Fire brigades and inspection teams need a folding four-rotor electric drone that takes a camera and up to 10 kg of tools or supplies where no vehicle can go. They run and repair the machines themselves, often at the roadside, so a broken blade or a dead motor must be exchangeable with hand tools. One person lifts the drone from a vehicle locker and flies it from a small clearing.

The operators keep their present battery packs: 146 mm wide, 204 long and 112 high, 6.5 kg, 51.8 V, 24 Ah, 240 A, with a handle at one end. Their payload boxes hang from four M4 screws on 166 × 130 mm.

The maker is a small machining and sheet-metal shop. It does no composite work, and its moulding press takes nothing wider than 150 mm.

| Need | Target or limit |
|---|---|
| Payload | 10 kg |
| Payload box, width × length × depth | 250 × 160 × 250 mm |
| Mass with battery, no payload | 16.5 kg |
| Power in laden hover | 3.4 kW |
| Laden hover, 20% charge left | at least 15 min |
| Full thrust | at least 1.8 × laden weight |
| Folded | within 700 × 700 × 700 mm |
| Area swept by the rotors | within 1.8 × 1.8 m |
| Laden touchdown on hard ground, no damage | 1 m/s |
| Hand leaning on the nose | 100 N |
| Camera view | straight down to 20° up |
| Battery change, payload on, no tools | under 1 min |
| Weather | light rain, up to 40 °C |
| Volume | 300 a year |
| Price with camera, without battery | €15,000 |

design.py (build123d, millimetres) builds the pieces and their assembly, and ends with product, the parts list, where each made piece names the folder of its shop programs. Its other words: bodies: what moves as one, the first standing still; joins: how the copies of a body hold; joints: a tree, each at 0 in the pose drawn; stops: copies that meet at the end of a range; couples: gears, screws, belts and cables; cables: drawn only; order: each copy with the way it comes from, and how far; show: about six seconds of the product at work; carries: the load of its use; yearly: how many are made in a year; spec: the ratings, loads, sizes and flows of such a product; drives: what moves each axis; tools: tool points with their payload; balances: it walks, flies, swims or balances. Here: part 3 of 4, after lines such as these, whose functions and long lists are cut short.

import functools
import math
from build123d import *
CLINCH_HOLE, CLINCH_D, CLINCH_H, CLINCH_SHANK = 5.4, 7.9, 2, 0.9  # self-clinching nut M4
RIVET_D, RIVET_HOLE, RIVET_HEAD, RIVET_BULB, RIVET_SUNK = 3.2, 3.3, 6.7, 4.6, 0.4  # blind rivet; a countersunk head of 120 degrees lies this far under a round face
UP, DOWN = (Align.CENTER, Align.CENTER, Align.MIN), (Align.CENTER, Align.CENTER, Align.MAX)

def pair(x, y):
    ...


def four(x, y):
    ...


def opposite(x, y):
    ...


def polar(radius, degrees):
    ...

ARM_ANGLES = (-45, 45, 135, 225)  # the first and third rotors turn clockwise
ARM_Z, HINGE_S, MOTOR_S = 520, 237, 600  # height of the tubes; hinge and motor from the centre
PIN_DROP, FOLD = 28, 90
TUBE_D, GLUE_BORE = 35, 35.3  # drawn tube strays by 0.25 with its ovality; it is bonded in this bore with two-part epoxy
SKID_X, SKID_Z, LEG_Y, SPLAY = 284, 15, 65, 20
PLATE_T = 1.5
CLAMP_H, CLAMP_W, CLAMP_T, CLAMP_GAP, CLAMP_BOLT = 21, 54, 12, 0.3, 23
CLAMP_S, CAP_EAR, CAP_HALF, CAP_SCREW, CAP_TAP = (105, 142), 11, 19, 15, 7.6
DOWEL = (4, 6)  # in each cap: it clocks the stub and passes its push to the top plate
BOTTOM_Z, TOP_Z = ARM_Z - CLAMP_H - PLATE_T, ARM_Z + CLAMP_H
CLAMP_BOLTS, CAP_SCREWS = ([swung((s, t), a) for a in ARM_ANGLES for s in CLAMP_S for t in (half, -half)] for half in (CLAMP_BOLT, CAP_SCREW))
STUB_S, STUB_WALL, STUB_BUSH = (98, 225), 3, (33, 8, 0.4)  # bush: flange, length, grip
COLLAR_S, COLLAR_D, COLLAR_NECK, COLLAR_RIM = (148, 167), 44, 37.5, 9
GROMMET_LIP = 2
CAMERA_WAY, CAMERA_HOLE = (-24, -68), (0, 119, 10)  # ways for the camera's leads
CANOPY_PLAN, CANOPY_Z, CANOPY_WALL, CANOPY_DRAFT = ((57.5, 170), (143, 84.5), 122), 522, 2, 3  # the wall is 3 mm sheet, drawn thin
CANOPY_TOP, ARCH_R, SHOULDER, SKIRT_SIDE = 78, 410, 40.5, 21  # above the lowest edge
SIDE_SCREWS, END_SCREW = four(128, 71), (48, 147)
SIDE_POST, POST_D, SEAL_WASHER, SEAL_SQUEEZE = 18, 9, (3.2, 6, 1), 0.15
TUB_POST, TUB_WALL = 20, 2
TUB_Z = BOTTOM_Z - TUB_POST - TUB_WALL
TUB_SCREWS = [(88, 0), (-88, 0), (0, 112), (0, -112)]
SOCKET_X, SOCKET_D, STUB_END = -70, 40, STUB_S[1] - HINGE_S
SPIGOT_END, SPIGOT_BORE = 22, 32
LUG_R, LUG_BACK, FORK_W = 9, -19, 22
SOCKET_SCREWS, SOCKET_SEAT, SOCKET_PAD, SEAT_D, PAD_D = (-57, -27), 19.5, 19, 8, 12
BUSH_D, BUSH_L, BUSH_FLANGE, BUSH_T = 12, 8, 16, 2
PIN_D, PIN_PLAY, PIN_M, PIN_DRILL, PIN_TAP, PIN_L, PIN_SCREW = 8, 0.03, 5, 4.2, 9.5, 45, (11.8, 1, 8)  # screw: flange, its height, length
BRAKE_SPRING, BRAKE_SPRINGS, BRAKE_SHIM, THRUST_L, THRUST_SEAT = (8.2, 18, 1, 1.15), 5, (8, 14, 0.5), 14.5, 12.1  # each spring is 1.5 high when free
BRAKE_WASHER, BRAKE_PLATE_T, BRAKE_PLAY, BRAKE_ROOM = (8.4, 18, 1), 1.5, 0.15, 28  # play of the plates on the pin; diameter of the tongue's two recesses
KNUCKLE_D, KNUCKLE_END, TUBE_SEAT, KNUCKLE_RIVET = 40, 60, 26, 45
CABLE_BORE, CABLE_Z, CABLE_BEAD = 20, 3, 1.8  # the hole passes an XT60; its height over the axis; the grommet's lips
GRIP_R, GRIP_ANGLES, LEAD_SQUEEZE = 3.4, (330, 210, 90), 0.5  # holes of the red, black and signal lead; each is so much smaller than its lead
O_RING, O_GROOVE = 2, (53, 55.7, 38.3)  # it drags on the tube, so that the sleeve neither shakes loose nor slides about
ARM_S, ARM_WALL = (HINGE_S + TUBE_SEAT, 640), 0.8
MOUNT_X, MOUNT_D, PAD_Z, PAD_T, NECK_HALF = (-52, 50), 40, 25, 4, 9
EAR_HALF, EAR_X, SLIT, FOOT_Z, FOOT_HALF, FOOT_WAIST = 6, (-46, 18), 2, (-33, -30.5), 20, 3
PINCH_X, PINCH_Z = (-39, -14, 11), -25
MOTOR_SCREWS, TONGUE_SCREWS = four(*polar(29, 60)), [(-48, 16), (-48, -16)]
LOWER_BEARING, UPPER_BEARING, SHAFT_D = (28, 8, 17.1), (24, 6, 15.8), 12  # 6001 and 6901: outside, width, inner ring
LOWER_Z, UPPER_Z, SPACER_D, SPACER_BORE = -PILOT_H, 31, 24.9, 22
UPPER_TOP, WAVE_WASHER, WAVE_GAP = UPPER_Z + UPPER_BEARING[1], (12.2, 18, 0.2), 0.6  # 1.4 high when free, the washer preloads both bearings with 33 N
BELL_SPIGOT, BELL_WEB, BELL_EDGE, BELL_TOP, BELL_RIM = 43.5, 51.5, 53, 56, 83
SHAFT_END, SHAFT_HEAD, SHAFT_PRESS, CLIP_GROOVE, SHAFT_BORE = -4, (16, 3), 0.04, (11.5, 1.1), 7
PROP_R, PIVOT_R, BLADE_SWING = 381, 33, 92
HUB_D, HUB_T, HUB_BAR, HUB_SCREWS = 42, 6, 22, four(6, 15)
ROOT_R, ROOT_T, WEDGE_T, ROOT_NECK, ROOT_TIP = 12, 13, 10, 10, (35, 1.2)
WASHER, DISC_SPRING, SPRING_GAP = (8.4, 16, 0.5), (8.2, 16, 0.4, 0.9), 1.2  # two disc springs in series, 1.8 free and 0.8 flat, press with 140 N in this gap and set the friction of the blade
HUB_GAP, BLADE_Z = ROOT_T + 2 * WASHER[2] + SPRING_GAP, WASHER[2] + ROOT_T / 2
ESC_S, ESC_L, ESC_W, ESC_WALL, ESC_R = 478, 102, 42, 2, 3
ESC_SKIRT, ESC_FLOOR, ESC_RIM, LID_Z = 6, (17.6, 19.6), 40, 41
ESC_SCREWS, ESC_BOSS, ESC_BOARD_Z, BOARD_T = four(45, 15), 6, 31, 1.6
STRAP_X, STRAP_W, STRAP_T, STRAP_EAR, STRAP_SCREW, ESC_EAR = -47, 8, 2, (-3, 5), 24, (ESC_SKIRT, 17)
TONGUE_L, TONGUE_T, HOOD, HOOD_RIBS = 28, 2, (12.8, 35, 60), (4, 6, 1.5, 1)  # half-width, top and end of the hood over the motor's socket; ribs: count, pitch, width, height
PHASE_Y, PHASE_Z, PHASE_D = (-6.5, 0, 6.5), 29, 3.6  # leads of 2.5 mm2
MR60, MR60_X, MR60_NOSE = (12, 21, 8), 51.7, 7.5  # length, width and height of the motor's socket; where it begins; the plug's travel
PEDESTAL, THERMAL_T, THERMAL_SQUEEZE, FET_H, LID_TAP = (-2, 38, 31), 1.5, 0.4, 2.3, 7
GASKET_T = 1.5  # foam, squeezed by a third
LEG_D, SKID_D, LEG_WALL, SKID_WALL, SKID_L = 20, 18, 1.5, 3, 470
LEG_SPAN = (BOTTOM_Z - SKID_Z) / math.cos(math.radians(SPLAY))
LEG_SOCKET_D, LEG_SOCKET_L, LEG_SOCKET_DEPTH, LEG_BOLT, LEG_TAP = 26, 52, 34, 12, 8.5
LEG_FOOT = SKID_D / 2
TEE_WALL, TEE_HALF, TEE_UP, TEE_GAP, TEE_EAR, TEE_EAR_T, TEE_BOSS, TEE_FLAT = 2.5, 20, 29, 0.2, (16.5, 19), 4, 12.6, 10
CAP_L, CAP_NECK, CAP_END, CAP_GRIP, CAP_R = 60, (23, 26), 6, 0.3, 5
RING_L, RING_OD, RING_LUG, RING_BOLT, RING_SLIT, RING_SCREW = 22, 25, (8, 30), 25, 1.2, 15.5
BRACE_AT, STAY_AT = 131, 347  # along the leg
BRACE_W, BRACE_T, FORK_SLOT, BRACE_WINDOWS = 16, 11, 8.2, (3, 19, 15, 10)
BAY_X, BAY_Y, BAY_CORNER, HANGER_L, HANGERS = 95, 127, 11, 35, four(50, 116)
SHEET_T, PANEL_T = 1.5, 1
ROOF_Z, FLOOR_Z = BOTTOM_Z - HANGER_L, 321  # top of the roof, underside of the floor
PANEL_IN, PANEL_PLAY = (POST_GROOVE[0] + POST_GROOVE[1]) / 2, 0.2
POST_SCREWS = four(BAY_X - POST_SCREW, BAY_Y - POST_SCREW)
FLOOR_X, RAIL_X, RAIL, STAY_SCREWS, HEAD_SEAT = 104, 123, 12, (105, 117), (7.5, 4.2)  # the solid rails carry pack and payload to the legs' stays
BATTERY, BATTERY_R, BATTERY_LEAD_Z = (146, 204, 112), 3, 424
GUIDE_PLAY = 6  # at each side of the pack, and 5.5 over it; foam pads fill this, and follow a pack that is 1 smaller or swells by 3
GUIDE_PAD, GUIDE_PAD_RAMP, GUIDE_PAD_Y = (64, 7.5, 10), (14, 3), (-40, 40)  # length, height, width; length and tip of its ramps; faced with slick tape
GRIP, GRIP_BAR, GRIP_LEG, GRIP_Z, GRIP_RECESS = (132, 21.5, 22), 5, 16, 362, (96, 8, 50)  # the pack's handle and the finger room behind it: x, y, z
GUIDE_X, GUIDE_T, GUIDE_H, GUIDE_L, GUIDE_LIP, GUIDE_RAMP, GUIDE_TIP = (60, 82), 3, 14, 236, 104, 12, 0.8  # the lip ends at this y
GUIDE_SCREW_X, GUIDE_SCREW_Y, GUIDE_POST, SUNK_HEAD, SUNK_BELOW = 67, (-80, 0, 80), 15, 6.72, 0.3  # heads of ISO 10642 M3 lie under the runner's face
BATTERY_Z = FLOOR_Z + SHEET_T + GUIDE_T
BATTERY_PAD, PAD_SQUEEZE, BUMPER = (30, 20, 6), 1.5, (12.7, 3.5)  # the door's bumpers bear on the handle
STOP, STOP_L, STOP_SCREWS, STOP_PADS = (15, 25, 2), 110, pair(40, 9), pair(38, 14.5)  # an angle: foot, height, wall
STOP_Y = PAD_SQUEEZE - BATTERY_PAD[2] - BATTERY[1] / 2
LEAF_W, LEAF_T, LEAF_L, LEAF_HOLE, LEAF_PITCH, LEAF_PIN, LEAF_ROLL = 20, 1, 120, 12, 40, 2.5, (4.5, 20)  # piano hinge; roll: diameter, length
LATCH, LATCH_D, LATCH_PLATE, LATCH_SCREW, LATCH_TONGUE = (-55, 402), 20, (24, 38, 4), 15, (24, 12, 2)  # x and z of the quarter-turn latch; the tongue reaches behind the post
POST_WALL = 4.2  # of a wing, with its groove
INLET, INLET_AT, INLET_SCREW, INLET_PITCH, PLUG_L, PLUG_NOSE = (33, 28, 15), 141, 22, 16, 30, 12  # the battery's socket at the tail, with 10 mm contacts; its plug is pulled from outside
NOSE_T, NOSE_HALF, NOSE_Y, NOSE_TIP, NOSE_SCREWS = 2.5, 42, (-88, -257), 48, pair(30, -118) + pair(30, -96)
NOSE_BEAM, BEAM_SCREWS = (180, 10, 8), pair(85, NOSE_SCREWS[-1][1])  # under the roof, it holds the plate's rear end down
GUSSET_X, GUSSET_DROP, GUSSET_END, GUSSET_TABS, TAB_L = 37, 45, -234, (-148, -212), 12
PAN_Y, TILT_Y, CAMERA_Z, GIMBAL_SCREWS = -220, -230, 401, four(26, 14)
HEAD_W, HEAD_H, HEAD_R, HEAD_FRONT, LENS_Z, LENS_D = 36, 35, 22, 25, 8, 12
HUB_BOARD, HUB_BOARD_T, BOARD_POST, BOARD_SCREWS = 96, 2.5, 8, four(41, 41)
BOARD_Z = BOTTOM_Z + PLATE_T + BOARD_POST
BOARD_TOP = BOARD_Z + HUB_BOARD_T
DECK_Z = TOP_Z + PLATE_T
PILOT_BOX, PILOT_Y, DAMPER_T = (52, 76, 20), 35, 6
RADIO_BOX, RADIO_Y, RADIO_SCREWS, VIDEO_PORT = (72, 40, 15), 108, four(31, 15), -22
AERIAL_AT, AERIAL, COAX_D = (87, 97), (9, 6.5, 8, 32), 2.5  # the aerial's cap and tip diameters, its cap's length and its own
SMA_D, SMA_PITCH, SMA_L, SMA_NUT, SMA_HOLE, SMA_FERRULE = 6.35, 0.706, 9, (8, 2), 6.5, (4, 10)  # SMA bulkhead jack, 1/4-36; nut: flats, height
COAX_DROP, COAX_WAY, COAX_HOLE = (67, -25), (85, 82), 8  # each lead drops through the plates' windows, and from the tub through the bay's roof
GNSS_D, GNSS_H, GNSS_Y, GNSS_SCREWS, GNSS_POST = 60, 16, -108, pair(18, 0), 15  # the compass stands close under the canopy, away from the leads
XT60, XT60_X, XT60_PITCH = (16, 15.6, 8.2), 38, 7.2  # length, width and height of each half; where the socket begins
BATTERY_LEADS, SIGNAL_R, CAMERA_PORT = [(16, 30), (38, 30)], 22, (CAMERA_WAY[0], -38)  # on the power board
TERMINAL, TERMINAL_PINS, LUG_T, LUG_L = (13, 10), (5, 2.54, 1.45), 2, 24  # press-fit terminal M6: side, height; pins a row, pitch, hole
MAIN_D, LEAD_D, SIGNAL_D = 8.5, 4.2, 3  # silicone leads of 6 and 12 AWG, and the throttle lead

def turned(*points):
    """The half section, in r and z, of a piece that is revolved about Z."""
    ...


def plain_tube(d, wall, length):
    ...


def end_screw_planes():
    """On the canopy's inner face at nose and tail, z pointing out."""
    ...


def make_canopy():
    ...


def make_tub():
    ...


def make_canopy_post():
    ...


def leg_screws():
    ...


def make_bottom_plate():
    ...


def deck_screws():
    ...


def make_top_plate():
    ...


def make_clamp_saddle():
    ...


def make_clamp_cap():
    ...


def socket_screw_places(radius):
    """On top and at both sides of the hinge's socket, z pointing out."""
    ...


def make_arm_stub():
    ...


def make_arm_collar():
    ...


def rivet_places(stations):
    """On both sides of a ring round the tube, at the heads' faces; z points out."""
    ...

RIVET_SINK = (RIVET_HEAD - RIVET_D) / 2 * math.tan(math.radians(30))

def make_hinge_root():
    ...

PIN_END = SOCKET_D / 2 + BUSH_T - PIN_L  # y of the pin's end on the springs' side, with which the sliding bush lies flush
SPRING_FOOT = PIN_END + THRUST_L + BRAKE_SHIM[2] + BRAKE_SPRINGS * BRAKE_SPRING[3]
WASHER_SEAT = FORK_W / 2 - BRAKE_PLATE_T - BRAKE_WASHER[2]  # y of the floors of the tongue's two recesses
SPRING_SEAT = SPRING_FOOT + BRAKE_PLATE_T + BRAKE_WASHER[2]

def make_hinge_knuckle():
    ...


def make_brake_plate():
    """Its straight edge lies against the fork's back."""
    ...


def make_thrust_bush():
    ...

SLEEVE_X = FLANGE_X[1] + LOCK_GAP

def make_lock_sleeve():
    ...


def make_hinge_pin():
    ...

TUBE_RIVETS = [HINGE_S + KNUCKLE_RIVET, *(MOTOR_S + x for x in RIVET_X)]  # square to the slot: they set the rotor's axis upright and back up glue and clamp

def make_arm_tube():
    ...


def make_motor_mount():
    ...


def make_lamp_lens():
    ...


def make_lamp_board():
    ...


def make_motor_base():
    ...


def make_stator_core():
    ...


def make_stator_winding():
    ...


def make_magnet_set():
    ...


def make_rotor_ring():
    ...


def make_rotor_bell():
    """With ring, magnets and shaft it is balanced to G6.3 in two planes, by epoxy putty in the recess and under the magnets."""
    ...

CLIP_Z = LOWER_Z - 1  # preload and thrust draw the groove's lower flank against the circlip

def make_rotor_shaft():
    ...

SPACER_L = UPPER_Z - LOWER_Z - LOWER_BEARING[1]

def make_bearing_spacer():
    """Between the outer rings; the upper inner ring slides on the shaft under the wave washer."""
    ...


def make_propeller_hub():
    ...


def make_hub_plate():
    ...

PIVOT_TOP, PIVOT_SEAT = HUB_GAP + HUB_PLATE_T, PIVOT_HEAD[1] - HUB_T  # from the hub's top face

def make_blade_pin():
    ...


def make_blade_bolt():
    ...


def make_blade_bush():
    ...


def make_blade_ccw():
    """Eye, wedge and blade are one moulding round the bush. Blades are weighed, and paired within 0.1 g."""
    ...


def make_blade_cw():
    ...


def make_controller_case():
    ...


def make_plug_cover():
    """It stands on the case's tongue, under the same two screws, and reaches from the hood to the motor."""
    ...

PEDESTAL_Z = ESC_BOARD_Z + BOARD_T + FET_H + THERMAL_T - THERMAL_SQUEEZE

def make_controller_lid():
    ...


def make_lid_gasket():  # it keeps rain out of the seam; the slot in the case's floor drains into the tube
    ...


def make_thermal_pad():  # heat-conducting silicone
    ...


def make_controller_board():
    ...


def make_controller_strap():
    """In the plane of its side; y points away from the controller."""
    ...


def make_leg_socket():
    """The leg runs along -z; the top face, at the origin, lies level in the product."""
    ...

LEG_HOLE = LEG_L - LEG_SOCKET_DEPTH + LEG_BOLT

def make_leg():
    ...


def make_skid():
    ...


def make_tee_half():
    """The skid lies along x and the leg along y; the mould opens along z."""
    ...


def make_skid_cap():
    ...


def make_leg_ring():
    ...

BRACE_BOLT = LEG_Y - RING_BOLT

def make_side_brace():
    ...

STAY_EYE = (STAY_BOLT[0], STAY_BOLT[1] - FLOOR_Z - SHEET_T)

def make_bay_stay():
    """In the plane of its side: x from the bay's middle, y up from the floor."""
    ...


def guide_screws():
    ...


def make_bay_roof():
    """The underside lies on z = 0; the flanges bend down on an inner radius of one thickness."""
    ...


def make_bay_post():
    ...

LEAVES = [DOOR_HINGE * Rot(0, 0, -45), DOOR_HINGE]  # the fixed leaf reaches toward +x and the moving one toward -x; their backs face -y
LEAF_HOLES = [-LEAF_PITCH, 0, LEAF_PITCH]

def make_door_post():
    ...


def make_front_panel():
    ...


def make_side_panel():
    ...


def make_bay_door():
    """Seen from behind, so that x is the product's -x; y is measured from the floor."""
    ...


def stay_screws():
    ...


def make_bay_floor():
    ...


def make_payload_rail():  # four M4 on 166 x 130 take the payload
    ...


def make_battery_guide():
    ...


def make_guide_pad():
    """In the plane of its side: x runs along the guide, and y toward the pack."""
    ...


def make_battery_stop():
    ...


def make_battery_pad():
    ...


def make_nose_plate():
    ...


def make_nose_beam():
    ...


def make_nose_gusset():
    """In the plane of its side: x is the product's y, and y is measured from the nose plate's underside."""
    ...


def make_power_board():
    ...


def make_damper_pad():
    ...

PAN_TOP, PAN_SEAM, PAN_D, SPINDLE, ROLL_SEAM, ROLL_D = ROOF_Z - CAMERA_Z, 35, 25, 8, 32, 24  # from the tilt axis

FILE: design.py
def make_gimbal_base():
    pan = PAN_Y - TILT_Y
    with BuildPart() as base:
        for z in (PAN_TOP - 4, PAN_TOP - 15):
            with BuildSketch(Plane.XY.offset(z)), Locations((0, pan)):
                RectangleRounded(2 * GIMBAL_SCREWS[0][0] + 9, 2 * GIMBAL_SCREWS[0][1] + 9, 4.5)
            extrude(amount=4 if z > PAN_TOP - 5 else 2)
        with Locations((0, pan, PAN_TOP - 8.5)), Locations(*four(16, 11)):
            Sphere(5.5)  # dampers
        with Locations((0, pan, PAN_SEAM)):
            Cylinder(PAN_D / 2, PAN_TOP - 14 - PAN_SEAM, align=UP)
            Cylinder(SPINDLE / 2, 8, align=DOWN)
        with Locations((0, pan, PAN_TOP)), Locations(*GIMBAL_SCREWS):
            Cylinder(1.5, 4, align=DOWN, mode=Mode.SUBTRACT)
    return base.part


def make_gimbal_pan_arm():
    pan = PAN_Y - TILT_Y
    with BuildPart() as arm:
        with BuildSketch(Plane.YZ) as side:
            Polygon((pan, 26), (ROLL_SEAM - 4, 26), (ROLL_SEAM + 4, 16), (ROLL_SEAM + 4, 0), (ROLL_SEAM + 12, 0), (ROLL_SEAM + 12, 20), (ROLL_SEAM, 33), (pan, 33), align=None)
        extrude(amount=8, both=True)
        with Locations((0, pan, HEAD_R + 2)):
            Cylinder(PAN_D / 2, PAN_SEAM - HEAD_R - 2.3, align=UP)
        with Locations((0, ROLL_SEAM, 0)):
            Cylinder(ROLL_D / 2, 13, rotation=(-90, 0, 0), align=UP)
            Cylinder(SPINDLE / 2 + 0.05, 8.3, rotation=(-90, 0, 0), align=UP, mode=Mode.SUBTRACT)
        with Locations((0, pan, PAN_SEAM)):
            Cylinder(SPINDLE / 2 + 0.05, 8.3, align=DOWN, mode=Mode.SUBTRACT)
    return arm.part


def make_gimbal_roll_yoke():
    inner = HEAD_W / 2 + 0.4
    with BuildPart() as yoke:
        with BuildSketch() as fork:
            Polygon((inner + 10, 0), (inner + 16, 0), (inner + 16, 18), (14, ROLL_SEAM - 1), (-14, ROLL_SEAM - 1), (-inner - 4, 20), (-inner - 4, 0), (-inner - 1, 0), (-inner - 1, 18), (-12, HEAD_R + 4), (12, HEAD_R + 4), (inner + 10, 15), align=None)
        extrude(amount=7, both=True)
        with Locations((0, ROLL_SEAM - 0.3, 0)):
            Cylinder(ROLL_D / 2, 5.5, rotation=(90, 0, 0), align=UP)
            Cylinder(SPINDLE / 2, 8.3, rotation=(-90, 0, 0), align=UP)
        for side, d, length in ((1, 21, 16.5), (-1, 16, 4.5)):
            with Locations((side * inner, 0, 0)):
                Cylinder(d / 2, length, rotation=(0, 90 * side, 0), align=UP)
                Cylinder(SPINDLE / 2 + 0.05, 3.2, rotation=(0, 90 * side, 0), align=UP, mode=Mode.SUBTRACT)
    return yoke.part


def make_camera_head():
    with BuildPart() as head:
        Sphere(HEAD_R)
        Box(HEAD_W, 3 * HEAD_R, 3 * HEAD_R, mode=Mode.INTERSECT)
        with BuildSketch(Plane.XZ):
            RectangleRounded(HEAD_W - 0.4, HEAD_H, 9)
        extrude(amount=HEAD_FRONT)
        chamfer(head.faces().sort_by(Axis.Y)[0].edges(), 1)
        with BuildSketch(Plane.XZ.offset(HEAD_FRONT)):
            RectangleRounded(HEAD_W - 6, HEAD_H - 5, 7)
        extrude(amount=-1, mode=Mode.SUBTRACT)
        with BuildSketch(Plane.XZ.offset(HEAD_FRONT)), Locations((0, LENS_Z), (0, -LENS_Z)):
            Circle(LENS_D / 2)
        extrude(amount=-4, mode=Mode.SUBTRACT)
        with BuildSketch(Plane.XZ.offset(HEAD_FRONT)), Locations(*four(11, LENS_Z)):  # screws of the face
            Circle(1.25)
        extrude(amount=-1.8, mode=Mode.SUBTRACT)
        Cylinder(SPINDLE / 2, HEAD_W + 6.8, rotation=(0, 90, 0))
    return head.part


def make_camera_lens():
    with BuildPart() as lens:
        Cylinder(LENS_D / 2, 2.5, align=UP)
        chamfer(lens.edges().sort_by(Axis.Z)[-1], 0.8)
    return lens.part


def make_battery():
    """Its handle faces the door."""
    with BuildPart() as pack:
        Box(*BATTERY, align=UP)
        fillet(pack.edges().filter_by(Axis.Y), BATTERY_R)
        chamfer(pack.faces().filter_by(Axis.Y).edges(), 1.5)
        with Locations((0, BATTERY[1] / 2, GRIP_Z - BATTERY_Z)):
            Box(*GRIP_RECESS, align=(Align.CENTER, Align.MAX, Align.CENTER), mode=Mode.SUBTRACT)
            Box(*GRIP, align=(Align.CENTER, Align.MIN, Align.CENTER))
            Box(GRIP[0] - 2 * GRIP_LEG, GRIP[1] - GRIP_BAR, GRIP[2], align=(Align.CENTER, Align.MIN, Align.CENTER), mode=Mode.SUBTRACT)
    return pack.part


def make_battery_socket():
    """It lies on z = 0 with its mouth toward +y."""
    width, length, height = INLET
    with BuildPart() as socket:
        with BuildSketch(), Locations((0, -4)):
            SlotCenterToCenter(2 * INLET_SCREW, 10)
        extrude(amount=5)
        Box(*INLET, align=UP)
        with Locations((0, length / 2, height / 2)):
            Box(width - 3, 2 * PLUG_NOSE + 1, height - 3, mode=Mode.SUBTRACT)
        with Locations(*pair(INLET_SCREW, -4)):
            Cylinder(1.5, 5, align=UP, mode=Mode.SUBTRACT)
    return socket.part

def make_battery_plug():
    width, _, height = INLET
    with BuildPart() as plug:
        Box(width - 3, PLUG_NOSE, height - 3, align=(Align.CENTER, Align.MAX, Align.CENTER))
        Box(width, PLUG_L, height, align=(Align.CENTER, Align.MIN, Align.CENTER))
    return plug.part


def make_power_terminal():
    side, height = TERMINAL
    count, pitch, hole = TERMINAL_PINS
    with BuildPart() as terminal:
        Box(side, side, height, align=UP)
        with GridLocations(pitch, pitch, count, count):
            Cylinder(hole / 2, 3.5, align=DOWN)
        with Locations((0, 0, height)):
            Cylinder(3, height - 1, align=DOWN, mode=Mode.SUBTRACT)
    return terminal.part


def make_cable_lug():
    """The lead leaves along +y."""
    with BuildPart() as lug:
        with BuildSketch(), Locations((0, 3.5)):
            SlotOverall(19, 12, rotation=90)
        extrude(amount=LUG_T)
        with Locations((0, LUG_L, 3.75)):
            Cylinder(3.75, 14, rotation=(90, 0, 0), align=UP)
            Cylinder(2.75, 11, rotation=(90, 0, 0), align=UP, mode=Mode.SUBTRACT)
        Cylinder(3.2, LUG_T, align=UP, mode=Mode.SUBTRACT)
    return lug.part


def mr60_face(inset=0.0):
    """The keyed outline of an MR60, in y and z."""
    with BuildSketch(Plane.YZ) as face:
        Rectangle(MR60[1] - 2 * inset, MR60[2] - 2 * inset)
        chamfer(face.vertices().group_by(Axis.X)[-1], 2.2 - 0.6 * inset)
    return face.sketch


def make_motor_socket():
    with BuildPart() as socket:
        extrude(mr60_face(), amount=MR60[0])
        extrude(Pos(MR60[0], 0, 0) * mr60_face(1), amount=-8, mode=Mode.SUBTRACT)
    return socket.part


def make_motor_plug():
    with BuildPart() as plug:
        extrude(mr60_face(), amount=MR60[0] / 2)
        extrude(mr60_face(1), amount=-MR60_NOSE)
    return plug.part


def hinge_leaf(side):
    """One leaf of the door's hinge, about its pin along z, notched for the other leaf's rolls."""
    d, roll = LEAF_ROLL
    with BuildPart() as leaf:
        with Locations((side * LEAF_W / 2, (LEAF_T - d) / 2, 0)):
            Box(LEAF_W, LEAF_T, LEAF_L)
        Cylinder(d / 2, LEAF_L)
        with Locations(*[(0, 0, side * (LEAF_L / 2 - (k + 0.5) * roll)) for k in range(0, LEAF_L // roll, 2)]):
            Box(d + 0.6, d + 0.1, roll + 0.2, mode=Mode.SUBTRACT)
        with Locations(*[(side * LEAF_HOLE, 0, z) for z in LEAF_HOLES]):
            Cylinder(RIVET_HOLE / 2, 2 * d, rotation=(90, 0, 0), mode=Mode.SUBTRACT)
        Cylinder(LEAF_PIN / 2 + 0.03 * (side < 0), LEAF_L, mode=Mode.ADD if side > 0 else Mode.SUBTRACT)
    return leaf.part


def make_fixed_leaf():
    return hinge_leaf(1)


def make_moving_leaf():
    return hinge_leaf(-1)


def make_door_bumper():
    with BuildPart() as bumper:
        Cylinder(BUMPER[0] / 2, BUMPER[1], align=UP)
        fillet(bumper.edges().sort_by(Axis.Z)[-1], 1.5)
    return bumper.part


def make_latch_body():
    """Its plate lies on the door's inner face, z = 0, and its barrel stands out through the door."""
    with BuildPart() as body:
        with BuildSketch():
            RectangleRounded(*LATCH_PLATE[:2], 5)
        extrude(amount=-LATCH_PLATE[2])
        Cylinder(LATCH_D / 2, SHEET_T + 1.5, align=UP)
        Cylinder(SPINDLE / 2 + 0.05, 20, mode=Mode.SUBTRACT)
        with Locations((0, LATCH_SCREW), (0, -LATCH_SCREW)):
            Cylinder(1.5, LATCH_PLATE[2], align=DOWN, mode=Mode.SUBTRACT)
    return body.part


def make_latch_knob():
    reach, width, thick = LATCH_TONGUE
    with BuildPart() as knob:
        with BuildSketch(Plane.XY.offset(-POST_WALL)), Locations(((reach - width / 2) / 2, 0)):
            RectangleRounded(reach + width / 2, width, 3)
        extrude(amount=-thick)
        with Locations((0, 0, -POST_WALL)):
            Cylinder(SPINDLE / 2, POST_WALL + SHEET_T + 2, align=UP)
        with BuildSketch(Plane.XY.offset(SHEET_T + 1.7)):
            Circle(LATCH_D / 2 - 0.5)
        extrude(amount=2)
        with BuildSketch(Plane.XY.offset(SHEET_T + 3.7)):
            SlotOverall(LATCH_D - 2, 5)
        extrude(amount=12)
    return knob.part


def xt60_face(inset=0.0):
    """The keyed outline of an XT60, in y and z."""
    with BuildSketch(Plane.YZ) as face, Locations((0, XT60[2] / 2)):
        Rectangle(XT60[1] - 2 * inset, XT60[2] - 2 * inset)
        chamfer(face.vertices().group_by(Axis.X)[-1], 2.2 - 0.6 * inset)
    return face.sketch


def make_arm_socket():
    with BuildPart() as socket:
        extrude(xt60_face(), amount=XT60[0])
        extrude(Pos(XT60[0], 0, 0) * xt60_face(1), amount=-8, mode=Mode.SUBTRACT)
    return socket.part


def make_arm_plug():
    with BuildPart() as plug:
        extrude(xt60_face(), amount=XT60[0] / 2)
        extrude(xt60_face(1), amount=-7.5)
    return plug.part


def make_flight_controller():
    with BuildPart() as unit:
        with BuildSketch():
            RectangleRounded(*PILOT_BOX[:2], 4)
        extrude(amount=PILOT_BOX[2] - 6)
        with BuildSketch(Plane.XY.offset(PILOT_BOX[2] - 6)):  # the sensor block
            RectangleRounded(38, 38, 3)
        extrude(amount=6 + 8)
        chamfer(unit.edges().group_by(Axis.Z)[-1], 1.5)
        for x, width in ((-16.5, 10), (0, 18), (16.5, 10)):  # keyed sockets; the wide ones take a 13-way JST GH
            with Locations(*[(x, side * PILOT_BOX[1] / 2, 7) for side in (1, -1)]):
                Box(width, 6, 4.5, mode=Mode.SUBTRACT)
    return unit.part


def make_radio():
    with BuildPart() as unit:
        with BuildSketch():
            RectangleRounded(*RADIO_BOX[:2], 3)
        extrude(amount=RADIO_BOX[2])
        with Locations((0, 0, RADIO_BOX[2])), GridLocations(5, 0, 10, 1):
            Box(2.5, RADIO_BOX[1], 3, align=DOWN, mode=Mode.SUBTRACT)
        with Locations(*RADIO_SCREWS):
            Cylinder(1.5, 7, align=UP, mode=Mode.SUBTRACT)
        with Locations((0, -RADIO_BOX[1] / 2, 7), (VIDEO_PORT, -RADIO_BOX[1] / 2, 7)):  # keyed sockets for the flight controller and the camera's Ethernet
            Box(10, 6, 4.5, mode=Mode.SUBTRACT)
        with Locations(*[(x, y, 7) for x, y in pair(RADIO_BOX[0] / 2, 0)]):  # MMCX sockets for the aerials' leads
            Cylinder(2, 6, rotation=(0, 90, 0), mode=Mode.SUBTRACT)
    return unit.part


def make_aerial_jack():
    """Its hexagon stands on z = 0; the lead is crimped in above."""
    with BuildPart() as jack:
        add(make_aerial_nut())
        Cylinder(SMA_D / 2, SMA_L, align=DOWN)
        Cylinder(SMA_D / 2, SMA_NUT[1], align=UP)
        Cylinder(SMA_FERRULE[0] / 2, SMA_FERRULE[1], align=UP)
    return jack.part


def make_aerial_nut():
    return make_standoff(SMA_D, *SMA_NUT)


AERIAL_THREAD = 4.5


def make_aerial():
    """From the mouth of its cap, which screws on until the jack meets its floor."""
    cap, tip, cap_l, length = AERIAL
    with BuildPart() as aerial:
        with BuildSketch(Plane.XZ) as half:
            Polygon((0, AERIAL_THREAD), (SMA_D / 2, AERIAL_THREAD), (SMA_D / 2, 0), (cap / 2, 0), (cap / 2, cap_l), (cap / 2 - 0.5, cap_l), (tip / 2, length), (0, length), align=None)
            fillet(half.vertices().group_by(Axis.Y)[-1].sort_by(Axis.X)[-1], 2)
        revolve(axis=Axis.Z)
    return aerial.part


def make_satellite_receiver():
    with BuildPart() as unit:
        Cylinder(GNSS_D / 2, GNSS_H, align=UP)
        fillet(unit.edges().sort_by(Axis.Z)[-1], 6)
        with Locations(*GNSS_SCREWS):
            Cylinder(1.5, 7, align=UP, mode=Mode.SUBTRACT)
    return unit.part


# ================================================================ Standard parts
CAP_HEAD = {2.5: (4.5, 2), 3: (5.5, 2.5), 4: (7, 3)}  # ISO 4762: head, key
BUTTON_HEAD = {3: (5.7, 1.65, 2), 4: (7.6, 2.2, 2.5), 5: (9.5, 2.75, 3), 6: (10.5, 3.3, 4)}  # ISO 7380: head, height, key


def key_socket(key, top, depth):
    with BuildPart() as socket:
        with BuildSketch(Plane.XY.offset(top)):
            RegularPolygon(key / 2, 6, major_radius=False)
        extrude(amount=-depth)
    return socket.part


@functools.cache
def make_cap_screw(d, length):
    head, key = CAP_HEAD[d]
    with BuildPart() as screw:
        revolve(turned((0, -length), (0.38 * d, -length), (d / 2, 0.12 * d - length), (d / 2, 0), (head / 2, 0), (head / 2, 0.9 * d), (0.45 * head, d), (0, d)), Axis.Z)
        add(key_socket(key, d, 0.55 * d), mode=Mode.SUBTRACT)
    return screw.part


@functools.cache
def make_button_screw(d, length):
    head, high, key = BUTTON_HEAD[d]
    with BuildPart() as screw:
        revolve(turned((0, -length), (0.38 * d, -length), (d / 2, 0.12 * d - length), (d / 2, 0), (head / 2, 0), (head / 2, 0.15 * high), (0.42 * head, 0.55 * high), (0.25 * head, high), (0, high)), Axis.Z)
        add(key_socket(key, high, 0.6 * high), mode=Mode.SUBTRACT)
    return screw.part


def make_pin_screw():
    flange, high, length = PIN_SCREW
    with BuildPart() as screw:
        add(make_button_screw(PIN_M, length))
        Cylinder(flange / 2, high, align=UP)
    return screw.part


def make_sunk_screw(length):
    cone = SUNK_HEAD / 2 - 1.5
    with BuildPart() as screw:
        revolve(turned((0, -length), (1.2, -length), (1.5, 0.3 - length), (1.5, -cone), (SUNK_HEAD / 2, 0), (0, 0)), Axis.Z)
        add(key_socket(2, 0, 1.3), mode=Mode.SUBTRACT)
    return screw.part


def make_blind_rivet(grip, head):
    """As set, with the broken mandrel in it; head is the outline from the shank to the axis."""
    r = RIVET_D / 2
    with BuildPart() as rivet:
        revolve(turned((0, -grip - RIVET_D), (r, -grip - RIVET_D), (RIVET_BULB / 2, -grip - 1.2), (r, -grip), *head), Axis.Z)
    return rivet.part


def make_tube_rivet():
    return make_blind_rivet(KNUCKLE_D / 2 - RIVET_SUNK - TUBE_D / 2 + ARM_WALL, [(RIVET_D / 2, -RIVET_SINK), (RIVET_HEAD / 2, 0), (RIVET_HEAD / 2, 0.1), (0, 0.1)])


def make_door_rivet():
    return make_blind_rivet(LEAF_T + SHEET_T, [(RIVET_D / 2, 0), (RIVET_D, 0), (RIVET_D, 0.3), (RIVET_D / 2, 1), (0, 1)])


def make_receiver_standoff():
    with BuildPart() as standoff:
        add(make_standoff(3, 5.5, GNSS_POST))
        with Locations((0, 0, GNSS_POST - 7)):
            Cylinder(1.5, 13, align=UP)
    return standoff.part


@functools.cache
def make_standoff(d, flats, length):
    with BuildPart() as standoff:
        with BuildSketch():
            RegularPolygon(flats / 2, 6, major_radius=False)
            Circle(d / 2, mode=Mode.SUBTRACT)
        extrude(amount=length)
    return standoff.part


def make_lock_nut():
    with BuildPart() as nut:
        add(make_standoff(3, 5.5, 2.4))
        revolve(turned((1.5, 2.4), (2.6, 2.4), (2.6, 3.5), (2.2, 4), (1.5, 4)), Axis.Z)
    return nut.part


def make_clinch_nut():
    with BuildPart() as nut:
        revolve(turned((2, -CLINCH_SHANK), (CLINCH_HOLE / 2, -CLINCH_SHANK), (CLINCH_HOLE / 2, 0), (CLINCH_D / 2, 0), (CLINCH_D / 2, CLINCH_H), (2, CLINCH_H)), Axis.Z)
    return nut.part


def make_inner_ring(bearing):
    return plain_tube(bearing[2], (bearing[2] - SHAFT_D) / 2, bearing[1])


def make_outer_ring(bearing):
    outside, width, inner = bearing
    with BuildPart() as ring:  # with its balls and seals, which stand back from the faces
        revolve(turned((inner / 2 + 0.05, 0.3), (outside / 2 - 2, 0.3), (outside / 2 - 2, 0), (outside / 2 - 0.3, 0), (outside / 2, 0.3), (outside / 2, width - 0.3), (outside / 2 - 0.3, width), (outside / 2 - 2, width),
                       (outside / 2 - 2, width - 0.3), (inner / 2 + 0.05, width - 0.3)), Axis.Z)
    return ring.part


def make_circlip():
    inner = CLIP_GROOVE[0] / 2
    with BuildPart() as ring:
        with BuildSketch():
            with Locations((0, 0.36)):
                Circle(inner + 1.44)
            with Locations(*pair(3.35, -0.6 * inner)):
                Rectangle(3.4, inner + 3.3, align=(Align.CENTER, Align.MAX))
            Circle(inner + 3.3, mode=Mode.INTERSECT)
            Circle(inner, mode=Mode.SUBTRACT)
            Rectangle(3.3, 2 * inner, align=(Align.CENTER, Align.MAX), mode=Mode.SUBTRACT)
            with Locations(*pair(3.35, -6.5)):
                Circle(0.85, mode=Mode.SUBTRACT)
        extrude(amount=1)
    return ring.part


def make_flanged_bush(length):
    with BuildPart() as bush:
        revolve(turned((PIN_D / 2, BUSH_T - length), (BUSH_D / 2 - 0.3, BUSH_T - length), (BUSH_D / 2, BUSH_T - length + 0.3), (BUSH_D / 2, 0), (BUSH_FLANGE / 2, 0), (BUSH_FLANGE / 2, BUSH_T), (PIN_D / 2, BUSH_T)), Axis.Z)
    return bush.part


def make_washer(bore, outside, thick):
    return plain_tube(outside, (outside - bore) / 2, thick)


def make_disc_spring(bore, outside, thick, high):
    with BuildPart() as disc:
        revolve(turned((outside / 2, 0), (outside / 2, thick), (bore / 2, high), (bore / 2, high - thick)), Axis.Z)
    return disc.part


def make_wave_washer():
    """Three waves, pressed 0.2 into each of its seats."""
    bore, outside, thick = WAVE_WASHER
    wave = (WAVE_GAP + 0.4 - thick) / 2
    inner, outer = (Edge.make_spline([(*polar(d / 2, a), wave - 0.2 + polar(wave, 3 * a)[0]) for a in range(0, 360, 10)], periodic=True) for d in (bore, outside))
    with BuildPart() as washer:
        extrude(Face.make_surface_from_curves(inner, outer), amount=thick, dir=(0, 0, 1))
    return washer.part


def make_o_ring():
    with BuildPart() as ring:
        Torus((TUBE_D + O_RING) / 2, O_RING / 2)
    return ring.part


def make_dowel():
    with BuildPart() as dowel:
        Cylinder(DOWEL[0] / 2, DOWEL[1], align=UP)
        chamfer(dowel.edges().filter_by(GeomType.CIRCLE), 0.4)
    return dowel.part


def lead_holes():
    with BuildSketch() as holes:
        for angle, d in zip(GRIP_ANGLES, (LEAD_D, LEAD_D, SIGNAL_D)):
            with Locations(polar(GRIP_R, angle)):
                Circle((d - LEAD_SQUEEZE) / 2)
    return holes.sketch


def make_stub_bush():
    (flange, length, grip), seat = STUB_BUSH, TUBE_D / 2 - STUB_WALL
    with BuildPart() as bush:
        revolve(turned((0, -GROMMET_LIP), (flange / 2, -GROMMET_LIP), (flange / 2, 0), (seat + grip, 0), (seat + grip, length - 1), (seat - 0.5, length), (seat - 4, length), (seat - 5, GROMMET_LIP), (0, GROMMET_LIP)), Axis.Z)
        extrude(lead_holes(), amount=length, both=True, mode=Mode.SUBTRACT)
    return bush.part


def make_hinge_grommet():
    with BuildPart() as grommet:
        add(make_grommet(CABLE_BORE, 0, TUBE_SEAT - SPIGOT_END, CABLE_BEAD))
        extrude(lead_holes(), amount=CABLE_BORE, both=True, mode=Mode.SUBTRACT)
    return grommet.part


def make_grommet(hole_d, bore_d, wall, bead):
    """Both lips stand out by bead, so it goes in from either side."""
    bore, hole, lip = bore_d / 2, hole_d / 2, hole_d / 2 + bead
    with BuildPart() as grommet:
        revolve(turned((bore, -GROMMET_LIP), (lip - 1, -GROMMET_LIP), (lip, 0), (hole, 0), (hole, wall), (lip, wall), (lip - 1, wall + GROMMET_LIP), (bore, wall + GROMMET_LIP)), Axis.Z)
    return grommet.part


# ================================================================ Where every copy sits
OUT, FLIP, TO_FRONT, ACROSS = Rot(0, 90, 0), Rot(180, 0, 0), Rot(90, 0, 0), Plane.YZ.location
ARMS = [Pos(0, 0, ARM_Z) * Rot(0, 0, a) for a in ARM_ANGLES]
HINGE, MOUNT, ESC = Pos(HINGE_S, 0, 0), Pos(MOTOR_S, 0, 0), Pos(ESC_S, 0, 0)
PIN = HINGE * Pos(0, 0, -PIN_DROP)
PAD = MOUNT * Pos(0, 0, PAD_Z)
BELL = PAD * Rot(0, 0, 90)
HUB = BELL * Pos(0, 0, BELL_TOP)
PIVOTS = [HUB * Rot(0, 0, a) * Pos(PIVOT_R, 0, HUB_T) for a in (0, 180)]
LAMP = MOUNT * Pos(MOUNT_X[1], 0, 0) * OUT
BRAKE_SIDE, BUSH_SIDE = PIN * TO_FRONT, PIN * TO_FRONT * FLIP  # z runs along the pin, out of the fork
SPRING_Z = ROOT_T + 2 * WASHER[2] + SPRING_GAP / 2  # where a blade's two springs meet
SLEEVE = HINGE * Pos(SLEEVE_X, 0, 0) * OUT
SOCKET = Rot(0, 0, -45) * Pos(XT60_X, 0, BOARD_TOP - ARM_Z)


def on(frame, points, z, turn=Location()):
    return [frame * Pos(x, y, z) * turn for x, y in points]


def both_ends(frame, distance):
    return [frame * turn * Pos(0, 0, distance) for turn in (Location(), FLIP)]


# In an arm's frame, by the body that carries them
ON_ROOT = {
    "Clamp saddle": [Pos(s, 0, 0) * FLIP * ACROSS for s in CLAMP_S], "Clamp cap": [Pos(s, 0, 0) * ACROSS for s in CLAMP_S], "Clamp dowel": [Pos(s, 0, CLAMP_H - DOWEL[1]) for s in CLAMP_S],
    "Arm stub": [HINGE], "Stub bush": [Pos(STUB_S[0], 0, 0) * ACROSS], "Arm collar": [Pos(COLLAR_S[0], 0, 0) * OUT], "Hinge root": [HINGE],
    "Socket screw": [HINGE * p for p in socket_screw_places(SOCKET_SEAT)], "Hinge bush": [BUSH_SIDE * Pos(0, 0, SOCKET_D / 2)], "Thrust bush": [BRAKE_SIDE * Pos(0, 0, -PIN_END - BUSH_T)],
    "Hinge pin": [BUSH_SIDE * Pos(0, 0, SOCKET_D / 2 + BUSH_T - PIN_L / 2)], "Pin screw": [BUSH_SIDE * Pos(0, 0, SOCKET_D / 2 + BUSH_T), BRAKE_SIDE * Pos(0, 0, -PIN_END)],
    "Brake plate": [BUSH_SIDE * Pos(0, 0, y) for y in (FORK_W / 2 - BRAKE_PLATE_T, SPRING_FOOT)], "Brake shim": [BUSH_SIDE * Pos(0, 0, PIN_END + THRUST_L)],
    "Brake spring": [BRAKE_SIDE * Pos(0, 0, (k + k % 2) * BRAKE_SPRING[3] - SPRING_FOOT) * Rot(180 * k, 0, 0) for k in range(BRAKE_SPRINGS)],
    "Arm socket": [SOCKET], "Arm plug": [SOCKET * Pos(XT60[0], 0, 0)]}
ON_ARM = {
    "Hinge knuckle": [HINGE], "Hinge grommet": [HINGE * Pos(SPIGOT_END, 0, CABLE_Z) * ACROSS], "Brake washer": [BUSH_SIDE * Pos(0, 0, WASHER_SEAT), BRAKE_SIDE * Pos(0, 0, -SPRING_SEAT)],
    "Arm tube": [Location()], "Tube rivet": rivet_places(TUBE_RIVETS),
    "Motor mount": [MOUNT], "Pinch screw": [MOUNT * Pos(x, -EAR_HALF, PINCH_Z) * TO_FRONT for x in PINCH_X], "Lamp lens": [LAMP], "Lamp board": [LAMP * Pos(0, 0, -BOARD_T)],
    "Motor socket": [ESC * Pos(MR60_X, 0, PHASE_Z)], "Motor plug": [ESC * Pos(MR60_X + MR60[0], 0, PHASE_Z)], "Plug cover": [ESC],
    "Controller case": [ESC], "Controller lid": [ESC], "Lid gasket": [ESC * Pos(0, 0, LID_Z - GASKET_T)], "Controller board": [ESC * Pos(0, 0, ESC_BOARD_Z)],
    "Thermal pad": [ESC * Pos((PEDESTAL[0] + PEDESTAL[1]) / 2, 0, PEDESTAL_Z - THERMAL_T)], "Lid screw": on(ESC, ESC_SCREWS, ESC_FLOOR[0], FLIP),
    "Controller strap": [ESC * Pos(STRAP_X, 0, 0) * FLIP * ACROSS], "Strap screw": on(ESC, [(STRAP_X, STRAP_SCREW), (STRAP_X, -STRAP_SCREW)], ESC_EAR[1]), "Tongue screw": on(PAD, TONGUE_SCREWS, TONGUE_T + ESC_WALL),
    "Motor base": [PAD], "Motor screw": on(PAD, MOTOR_SCREWS, -PAD_T, FLIP), "Stator core": [PAD], "Stator winding": [PAD],
    "Lower bearing outer": [PAD * Pos(0, 0, LOWER_Z)], "Upper bearing outer": [PAD * Pos(0, 0, UPPER_Z)], "Bearing spacer": [PAD * Pos(0, 0, UPPER_Z - SPACER_L)]}
ON_SLEEVE = {"Lock sleeve": [SLEEVE], "Sleeve ring": [SLEEVE * Pos(0, 0, sum(O_GROOVE[:2]) / 2)]}
ON_ROTOR = {
    "Rotor bell": [BELL], "Rotor ring": [BELL], "Magnet set": [BELL], "Rotor shaft": [BELL], "Circlip": [PAD * Pos(0, 0, CLIP_Z)], "Wave washer": [PAD * Pos(0, 0, UPPER_TOP)],
    "Lower bearing inner": ON_ARM["Lower bearing outer"], "Upper bearing inner": ON_ARM["Upper bearing outer"], "Propeller hub": [HUB], "Hub screw": on(HUB, HUB_SCREWS, HUB_T),
    "Hub plate": [HUB * Pos(0, 0, HUB_T + HUB_GAP)], "Hub plate screw": [HUB * Pos(0, 0, HUB_T + PIVOT_TOP)],
    "Blade pin": PIVOTS, "Blade washer": PIVOTS, "Spring seat": [p * Pos(0, 0, WASHER[2] + ROOT_T) for p in PIVOTS],
    "Blade spring": [p * Pos(0, 0, SPRING_Z) * turn * Pos(0, 0, -DISC_SPRING[3]) for turn in (Location(), FLIP) for p in PIVOTS], "Blade bolt": [p * Pos(0, 0, PIVOT_TOP) for p in PIVOTS]}
ON_BLADES = {"Blade bush": [p * Pos(0, 0, BLADE_Z) for p in PIVOTS]}
PER_ARM = ON_ROOT | ON_ARM | ON_SLEEVE | ON_ROTOR | ON_BLADES
BLADES = ("Blade CW", "Blade CCW")

# In the frame of one side's legs: z runs up the leg from the skid's axis
SIDES = [Rot(0, 0, a) * Pos(SKID_X, 0, SKID_Z) * Rot(0, -SPLAY, 0) for a in (0, 180)]
LEGS = [Pos(0, y, 0) for y in (LEG_Y, -LEG_Y)]
RINGS = [leg * Pos(0, 0, STAY_AT) * Rot(0, 0, 180) for leg in LEGS] + [leg * Pos(0, 0, BRACE_AT) * Rot(0, 0, a) for leg, a in zip(LEGS, (-90, 90))]
BRACE = Pos(0, 0, BRACE_AT) * Rot(0, 0, 90)
CROSS_BOLTS = [leg * Pos(0, 0, LEG_FOOT + LEG_HOLE) * TO_FRONT * turn for leg, turn in zip(LEGS, (FLIP, Location()))]
PER_SIDE = {
    "Leg": [leg * Pos(0, 0, LEG_FOOT) for leg in LEGS], "Leg socket": [leg * Pos(0, 0, LEG_SPAN) for leg in LEGS], "Skid": [TO_FRONT], "Skid cap": both_ends(TO_FRONT, SKID_L / 2 + CAP_END - CAP_L),
    "Leg bolt": [p * Pos(0, 0, LEG_SOCKET_D / 2) for p in CROSS_BOLTS], "Leg nut": [p * FLIP * Pos(0, 0, LEG_SOCKET_D / 2) for p in CROSS_BOLTS],
    "Tee half": [leg * ACROSS * Rot(0, a, 0) for a in (0, 180) for leg in LEGS], "Skid bolt": [leg * ACROSS * Pos(0, 0, TEE_BOSS) for leg in LEGS],
    "Tee screw": [p for leg in LEGS for p in on(leg * ACROSS, pair(*TEE_EAR), TEE_EAR_T)],
    "Tee nut": [p for leg in LEGS for p in on(leg * ACROSS, pair(*TEE_EAR), -TEE_EAR_T, FLIP) + on(leg * ACROSS, [(0, 0)], -TEE_BOSS, FLIP)],
    "Leg ring": RINGS, "Ring screw": [ring * Pos(RING_SCREW, -RING_LUG[0] / 2, 0) * TO_FRONT for ring in RINGS],
    "Side brace": [BRACE], "Brace screw": [BRACE * Pos(x, -BRACE_W / 2, 0) * TO_FRONT for x in (BRACE_BOLT, -BRACE_BOLT)]}

HERE, HALF_TURNS = Location(), [Rot(0, 0, a) for a in (0, 180)]
DECK, BAY_DECK = Pos(0, 0, DECK_Z), Pos(0, 0, FLOOR_Z + SHEET_T)
STAYS = [turn * BAY_DECK * Pos(0, y, 0) * Plane.XZ.location for turn in HALF_TURNS for y in (LEG_Y, -LEG_Y)]
END_PANEL = BAY_DECK * Pos(0, PANEL_IN - BAY_Y, 0) * Plane.XZ.location
POSTS = [BAY_DECK * Pos(x, y, 0) * Rot(0, 0, 90 * k) for k, (x, y) in enumerate(four(BAY_X, BAY_Y))]
GUIDE_TOP = ROOF_Z - SHEET_T - GUIDE_POST
GUIDES = [frame * turn for frame in (BAY_DECK, Pos(0, 0, GUIDE_TOP) * FLIP) for turn in HALF_TURNS]
PACK_STOP = BAY_DECK * Pos(0, STOP_Y, 0) * HALF_TURNS[1]
DOOR = HALF_TURNS[1] * BAY_DECK * Pos(0, -BAY_Y, 0) * Plane.XZ.location
CATCH = DOOR * Pos(-LATCH[0], LATCH[1] - FLOOR_Z - SHEET_T, 0)
LEAF_FACE, TO_REAR = LEAF_T - LEAF_ROLL[0] / 2, Rot(-90, 0, 0)
TAIL_SOCKET = Pos(0, INLET_AT, BOTTOM_Z + PLATE_T)
TERMINALS = on(HERE, BATTERY_LEADS, BOARD_TOP)
CAMERA = Pos(0, TILT_Y, CAMERA_Z)
CANOPY_SEATS = on(HERE, SIDE_SCREWS, CANOPY_Z + SHOULDER) + [Pos(0, 0, CANOPY_Z) * p.location * Pos(0, 0, CANOPY_WALL) for p in end_screw_planes()]
PLACES = {
    "Canopy": [Pos(0, 0, CANOPY_Z)], "Tub": [Pos(0, 0, TUB_Z)], "Bottom plate": [Pos(0, 0, BOTTOM_Z)], "Top plate": [Pos(0, 0, TOP_Z)],
    "Canopy washer": CANOPY_SEATS, "Canopy screw": [seat * Pos(0, 0, SEAL_WASHER[2] - SEAL_SQUEEZE) for seat in CANOPY_SEATS],
    "Canopy standoff": on(DECK, SIDE_SCREWS, 0), "Canopy post": [DECK * Pos(x, y, 0) * HALF_TURNS[y < 0] for x, y in four(*END_SCREW)],
    "Deck screw": on(HERE, SIDE_SCREWS + four(*END_SCREW) + sum(deck_screws(), []), TOP_Z, FLIP),
    "Clamp bolt": on(HERE, CLAMP_BOLTS, ARM_Z + CAP_EAR), "Top plate screw": on(DECK, CAP_SCREWS, 0), "Saddle screw": on(HERE, CLAMP_BOLTS, BOTTOM_Z, FLIP),
    "Tub standoff": on(HERE, TUB_SCREWS, TUB_Z + TUB_WALL), "Tub screw": on(HERE, TUB_SCREWS, BOTTOM_Z + PLATE_T) + on(HERE, TUB_SCREWS, TUB_Z, FLIP),
    "Power board": [Pos(0, 0, BOARD_Z)], "Board standoff": on(HERE, BOARD_SCREWS, BOARD_Z - BOARD_POST), "Board screw": on(HERE, BOARD_SCREWS, BOARD_TOP), "Standoff screw": on(HERE, BOARD_SCREWS, BOTTOM_Z, FLIP),
    "Damper pad": on(DECK, [(0, PILOT_Y + y) for y in (28, -28)], 0), "Flight controller": [DECK * Pos(0, PILOT_Y, DAMPER_T)], "Radio": [DECK * Pos(0, RADIO_Y, 0)], "Satellite receiver": [DECK * Pos(0, GNSS_Y, GNSS_POST)],
    "Receiver standoff": on(DECK, deck_screws()[1], 0), "Power terminal": TERMINALS, "Cable lug": [p * Pos(0, 0, TERMINAL[1]) for p in TERMINALS], "Terminal screw": [p * Pos(0, 0, TERMINAL[1] + LUG_T) for p in TERMINALS],
    "Leg screw": on(HERE, leg_screws(), BOTTOM_Z + PLATE_T),
    "Hanger": on(HERE, HANGERS, ROOF_Z), "Hanger screw": on(HERE, HANGERS, BOTTOM_Z + PLATE_T) + on(HERE, HANGERS, ROOF_Z - SHEET_T, FLIP),
    "Bay roof": [Pos(0, 0, ROOF_Z - SHEET_T)], "Bay floor": [Pos(0, 0, FLOOR_Z)], "Door post": POSTS[:1], "Bay post": POSTS[1:],
    "Post screw": on(HERE, POST_SCREWS, ROOF_Z) + on(HERE, POST_SCREWS, FLOOR_Z, FLIP),
    "Front panel": [END_PANEL], "Bay door": [DOOR], "Side panel": [turn * BAY_DECK * Pos(BAY_X - PANEL_IN, 0, 0) * ACROSS for turn in HALF_TURNS],
    "Fixed leaf": LEAVES[:1], "Moving leaf": LEAVES[1:], "Leaf screw": [LEAVES[0] * Pos(LEAF_HOLE, LEAF_FACE, z) * TO_REAR for z in LEAF_HOLES], "Door rivet": [LEAVES[1] * Pos(-LEAF_HOLE, LEAF_FACE, z) * TO_REAR for z in LEAF_HOLES],
    "Latch body": [CATCH], "Latch knob": [CATCH], "Latch screw": on(CATCH, [(0, LATCH_SCREW), (0, -LATCH_SCREW)], SHEET_T),
    "Payload rail": on(HERE, [(0, LEG_Y), (0, -LEG_Y)], FLOOR_Z - RAIL / 2), "Bay stay": STAYS, "Rail screw": on(HERE, stay_screws(), FLOOR_Z - RAIL + HEAD_SEAT[1], FLIP),
    "Stay screw": [stay * Pos(*STAY_EYE, BRACE_W / 2) for stay in STAYS],

    "Battery": [Pos(0, 0, BATTERY_Z)], "Battery stop": [PACK_STOP], "Stop screw": on(PACK_STOP, STOP_SCREWS, STOP[2]), "Battery guide": GUIDES,
    "Battery pad": [PACK_STOP * Pos(x, 0, z) * TO_FRONT for x, z in STOP_PADS], "Door bumper": [Pos(x, BAY_Y, z) * TO_FRONT for x, z in pair((GRIP[0] - GRIP_LEG) / 2, GRIP_Z)],
    "Guide screw": [guide * Pos(GUIDE_SCREW_X, y, GUIDE_T - SUNK_BELOW) for guide in GUIDES for y in GUIDE_SCREW_Y], "Guide standoff": on(HERE, guide_screws(), GUIDE_TOP), "Roof screw": on(HERE, guide_screws(), ROOF_Z),
    "Guide pad": [guide * Pos(BATTERY[0] / 2 + GUIDE_PLAY, y, GUIDE_H - GUIDE_PAD[2]) * Rot(0, 0, 90) for guide in GUIDES[:2] for y in GUIDE_PAD_Y]
    + [guide * Pos(BATTERY[0] / 2 - BATTERY_R - GUIDE_PAD[2], y, GUIDE_T) * ACROSS for guide in GUIDES[2:] for y in GUIDE_PAD_Y],
    "Guide nut": on(HERE, guide_screws(), FLOOR_Z, FLIP) + on(PACK_STOP, STOP_SCREWS, -SHEET_T, FLIP),
    "Battery socket": [TAIL_SOCKET], "Battery plug": [TAIL_SOCKET * Pos(0, INLET[1] / 2, INLET[2] / 2)], "Inlet screw": on(TAIL_SOCKET, pair(INLET_SCREW, -4), -PLATE_T, FLIP),
    "Nose plate": [Pos(0, 0, ROOF_Z)], "Nose gusset": on(HERE, pair(GUSSET_X, 0), ROOF_Z, ACROSS), "Nose screw": on(HERE, NOSE_SCREWS[:2], ROOF_Z + NOSE_T), "Nose nut": on(HERE, NOSE_SCREWS[:2], ROOF_Z - SHEET_T, FLIP),
    "Nose beam": [Pos(0, BEAM_SCREWS[0][1], ROOF_Z - SHEET_T)], "Nose bolt": on(HERE, NOSE_SCREWS[2:], ROOF_Z + NOSE_T), "Beam screw": on(HERE, BEAM_SCREWS, ROOF_Z),
    "Panel grommet": [END_PANEL * Pos(*CAMERA_HOLE[:2], -PANEL_T / 2)], "Roof grommet": on(HERE, opposite(*COAX_WAY), ROOF_Z - SHEET_T),
    "Aerial jack": on(BAY_DECK, opposite(*AERIAL_AT), 0, Rot(0, 0, 90)), "Aerial nut": on(HERE, opposite(*AERIAL_AT), FLOOR_Z, FLIP), "Aerial": on(BAY_DECK, opposite(*AERIAL_AT), AERIAL_THREAD - SMA_L, FLIP),
    "Gimbal screw": on(Pos(0, PAN_Y, 0), GIMBAL_SCREWS, ROOF_Z + NOSE_T), "Gimbal base": [CAMERA], "Gimbal pan arm": [CAMERA], "Gimbal roll yoke": [CAMERA], "Camera head": [CAMERA],
    "Camera lens": [CAMERA * Pos(0, 4 - HEAD_FRONT, z) * TO_FRONT for z in (LENS_Z, -LENS_Z)],
    **{name: [arm * p for arm in ARMS for p in places] for name, places in PER_ARM.items()},
    **{name: [arm * p * Pos(0, 0, BLADE_Z) for arm in ARMS[k::2] for p in PIVOTS] for k, name in enumerate(BLADES)},
    **{name: [side * p for side in SIDES for p in places] for name, places in PER_SIDE.items()}}


def copies(name, piece):
    return [place * piece for place in PLACES[name]]


if __name__ == "__main__":
    assembly = Compound(children=[
        *copies("Canopy", make_canopy()),  # Canopy
        *copies("Tub", make_tub()),  # Tub
        *copies("Canopy post", make_canopy_post()),  # Canopy post
        *copies("Bottom plate", make_bottom_plate()),  # Bottom plate
        *copies("Top plate", make_top_plate()),  # Top plate
        *copies("Clamp saddle", make_clamp_saddle()),  # Clamp saddle
        *copies("Clamp cap", make_clamp_cap()),  # Clamp cap
        *copies("Arm stub", make_arm_stub()),  # Arm stub
        *copies("Arm collar", make_arm_collar()),  # Arm collar
        *copies("Hinge root", make_hinge_root()),  # Hinge root
        *copies("Hinge pin", make_hinge_pin()),  # Hinge pin
        *copies("Hinge knuckle", make_hinge_knuckle()),  # Hinge knuckle
        *copies("Brake plate", make_brake_plate()),  # Brake plate
        *copies("Thrust bush", make_thrust_bush()),  # Thrust bush
        *copies("Lock sleeve", make_lock_sleeve()),  # Lock sleeve
        *copies("Arm tube", make_arm_tube()),  # Arm tube
        *copies("Motor mount", make_motor_mount()),  # Motor mount
        *copies("Lamp lens", make_lamp_lens()),  # Lamp lens
        *copies("Lamp board", make_lamp_board()),  # Lamp board
        *copies("Motor base", make_motor_base()),  # Motor base
        *copies("Rotor bell", make_rotor_bell()),  # Rotor bell
        *copies("Rotor ring", make_rotor_ring()),  # Rotor ring
        *copies("Rotor shaft", make_rotor_shaft()),  # Rotor shaft
        *copies("Bearing spacer", make_bearing_spacer()),  # Bearing spacer
        *copies("Propeller hub", make_propeller_hub()),  # Propeller hub
        *copies("Hub plate", make_hub_plate()),  # Hub plate
        *copies("Blade pin", make_blade_pin()),  # Blade pin
        *copies("Blade bush", make_blade_bush()),  # Blade bush
        *copies("Blade bolt", make_blade_bolt()),  # Blade bolt
        *copies("Blade CW", make_blade_cw()),  # Blade CW
        *copies("Blade CCW", make_blade_ccw()),  # Blade CCW
        *copies("Controller case", make_controller_case()),  # Controller case
        *copies("Plug cover", make_plug_cover()),  # Plug cover
        *copies("Controller lid", make_controller_lid()),  # Controller lid
        *copies("Controller strap", make_controller_strap()),  # Controller strap
        *copies("Controller board", make_controller_board()),  # Controller board
        *copies("Lid gasket", make_lid_gasket()),  # Lid gasket
        *copies("Thermal pad", make_thermal_pad()),  # Thermal pad
        *copies("Power board", make_power_board()),  # Power board
        *copies("Damper pad", make_damper_pad()),  # Damper pad
        *copies("Leg", make_leg()),  # Leg
        *copies("Skid", make_skid()),  # Skid
        *copies("Leg socket", make_leg_socket()),  # Leg socket
        *copies("Tee half", make_tee_half()),  # Tee half
        *copies("Skid cap", make_skid_cap()),  # Skid cap
        *copies("Leg ring", make_leg_ring()),  # Leg ring
        *copies("Side brace", make_side_brace()),  # Side brace
        *copies("Bay stay", make_bay_stay()),  # Bay stay
        *copies("Bay roof", make_bay_roof()),  # Bay roof
        *copies("Bay floor", make_bay_floor()),  # Bay floor
        *copies("Bay post", make_bay_post()),  # Bay post
        *copies("Door post", make_door_post()),  # Door post
        *copies("Front panel", make_front_panel()),  # Front panel
        *copies("Side panel", make_side_panel()),  # Side panel
        *copies("Bay door", make_bay_door()),  # Bay door
        *copies("Payload rail", make_payload_rail()),  # Payload rail
        *copies("Battery guide", make_battery_guide()),  # Battery guide
        *copies("Guide pad", make_guide_pad()),  # Guide pad
        *copies("Battery stop", make_battery_stop()),  # Battery stop
        *copies("Battery pad", make_battery_pad()),  # Battery pad
        *copies("Nose plate", make_nose_plate()),  # Nose plate
        *copies("Nose beam", make_nose_beam()),  # Nose beam
        *copies("Nose gusset", make_nose_gusset()),  # Nose gusset
        *copies("Stator core", make_stator_core()),  # Stator core
        *copies("Stator winding", make_stator_winding()),  # Stator winding
        *copies("Magnet set", make_magnet_set()),  # Magnet set
        *copies("Lower bearing inner", make_inner_ring(LOWER_BEARING)),  # Lower bearing inner
        *copies("Lower bearing outer", make_outer_ring(LOWER_BEARING)),  # Lower bearing outer
        *copies("Upper bearing inner", make_inner_ring(UPPER_BEARING)),  # Upper bearing inner
        *copies("Upper bearing outer", make_outer_ring(UPPER_BEARING)),  # Upper bearing outer
        *copies("Circlip", make_circlip()),  # Circlip
        *copies("Wave washer", make_wave_washer()),  # Wave washer
        *copies("Hinge bush", make_flanged_bush(BUSH_L)),  # Hinge bush
        *copies("Brake washer", make_washer(*BRAKE_WASHER)),  # Brake washer
        *copies("Brake spring", make_disc_spring(*BRAKE_SPRING)),  # Brake spring
        *copies("Brake shim", make_washer(*BRAKE_SHIM)),  # Brake shim
        *copies("Sleeve ring", make_o_ring()),  # Sleeve ring
        *copies("Tube rivet", make_tube_rivet()),  # Tube rivet
        *copies("Blade washer", make_washer(*WASHER)),  # Blade washer
        *copies("Spring seat", make_washer(*WASHER)),  # Spring seat
        *copies("Blade spring", make_disc_spring(*DISC_SPRING)),  # Blade spring
        *copies("Stub bush", make_stub_bush()),  # Stub bush
        *copies("Panel grommet", make_grommet(CAMERA_HOLE[2], 7, PANEL_T, 1.2)),  # Panel grommet
        *copies("Hinge grommet", make_hinge_grommet()),  # Hinge grommet
        *copies("Roof grommet", make_grommet(COAX_HOLE, 5, SHEET_T, 1.5)),  # Roof grommet
        *copies("Canopy washer", make_washer(*SEAL_WASHER)),  # Canopy washer
        *copies("Fixed leaf", make_fixed_leaf()),  # Fixed leaf
        *copies("Moving leaf", make_moving_leaf()),  # Moving leaf
        *copies("Door rivet", make_door_rivet()),  # Door rivet
        *copies("Door bumper", make_door_bumper()),  # Door bumper
        *copies("Latch body", make_latch_body()),  # Latch body
        *copies("Latch knob", make_latch_knob()),  # Latch knob
        *copies("Guide standoff", make_standoff(3, 5.5, GUIDE_POST)),  # Guide standoff
        *copies("Receiver standoff", make_receiver_standoff()),  # Receiver standoff
        *copies("Canopy standoff", make_standoff(3, 5.5, SIDE_POST)),  # Canopy standoff
        *copies("Tub standoff", make_standoff(3, 5.5, TUB_POST)),  # Tub standoff
        *copies("Board standoff", make_standoff(3, 5.5, BOARD_POST)),  # Board standoff
        *copies("Hanger", make_standoff(4, 7, HANGER_L)),  # Hanger
        *copies("Battery", make_battery()),  # Battery
        *copies("Battery socket", make_battery_socket()),  # Battery socket
        *copies("Battery plug", make_battery_plug()),  # Battery plug
        *copies("Power terminal", make_power_terminal()),  # Power terminal
        *copies("Cable lug", make_cable_lug()),  # Cable lug
        *copies("Motor socket", make_motor_socket()),  # Motor socket
        *copies("Motor plug", make_motor_plug()),  # Motor plug
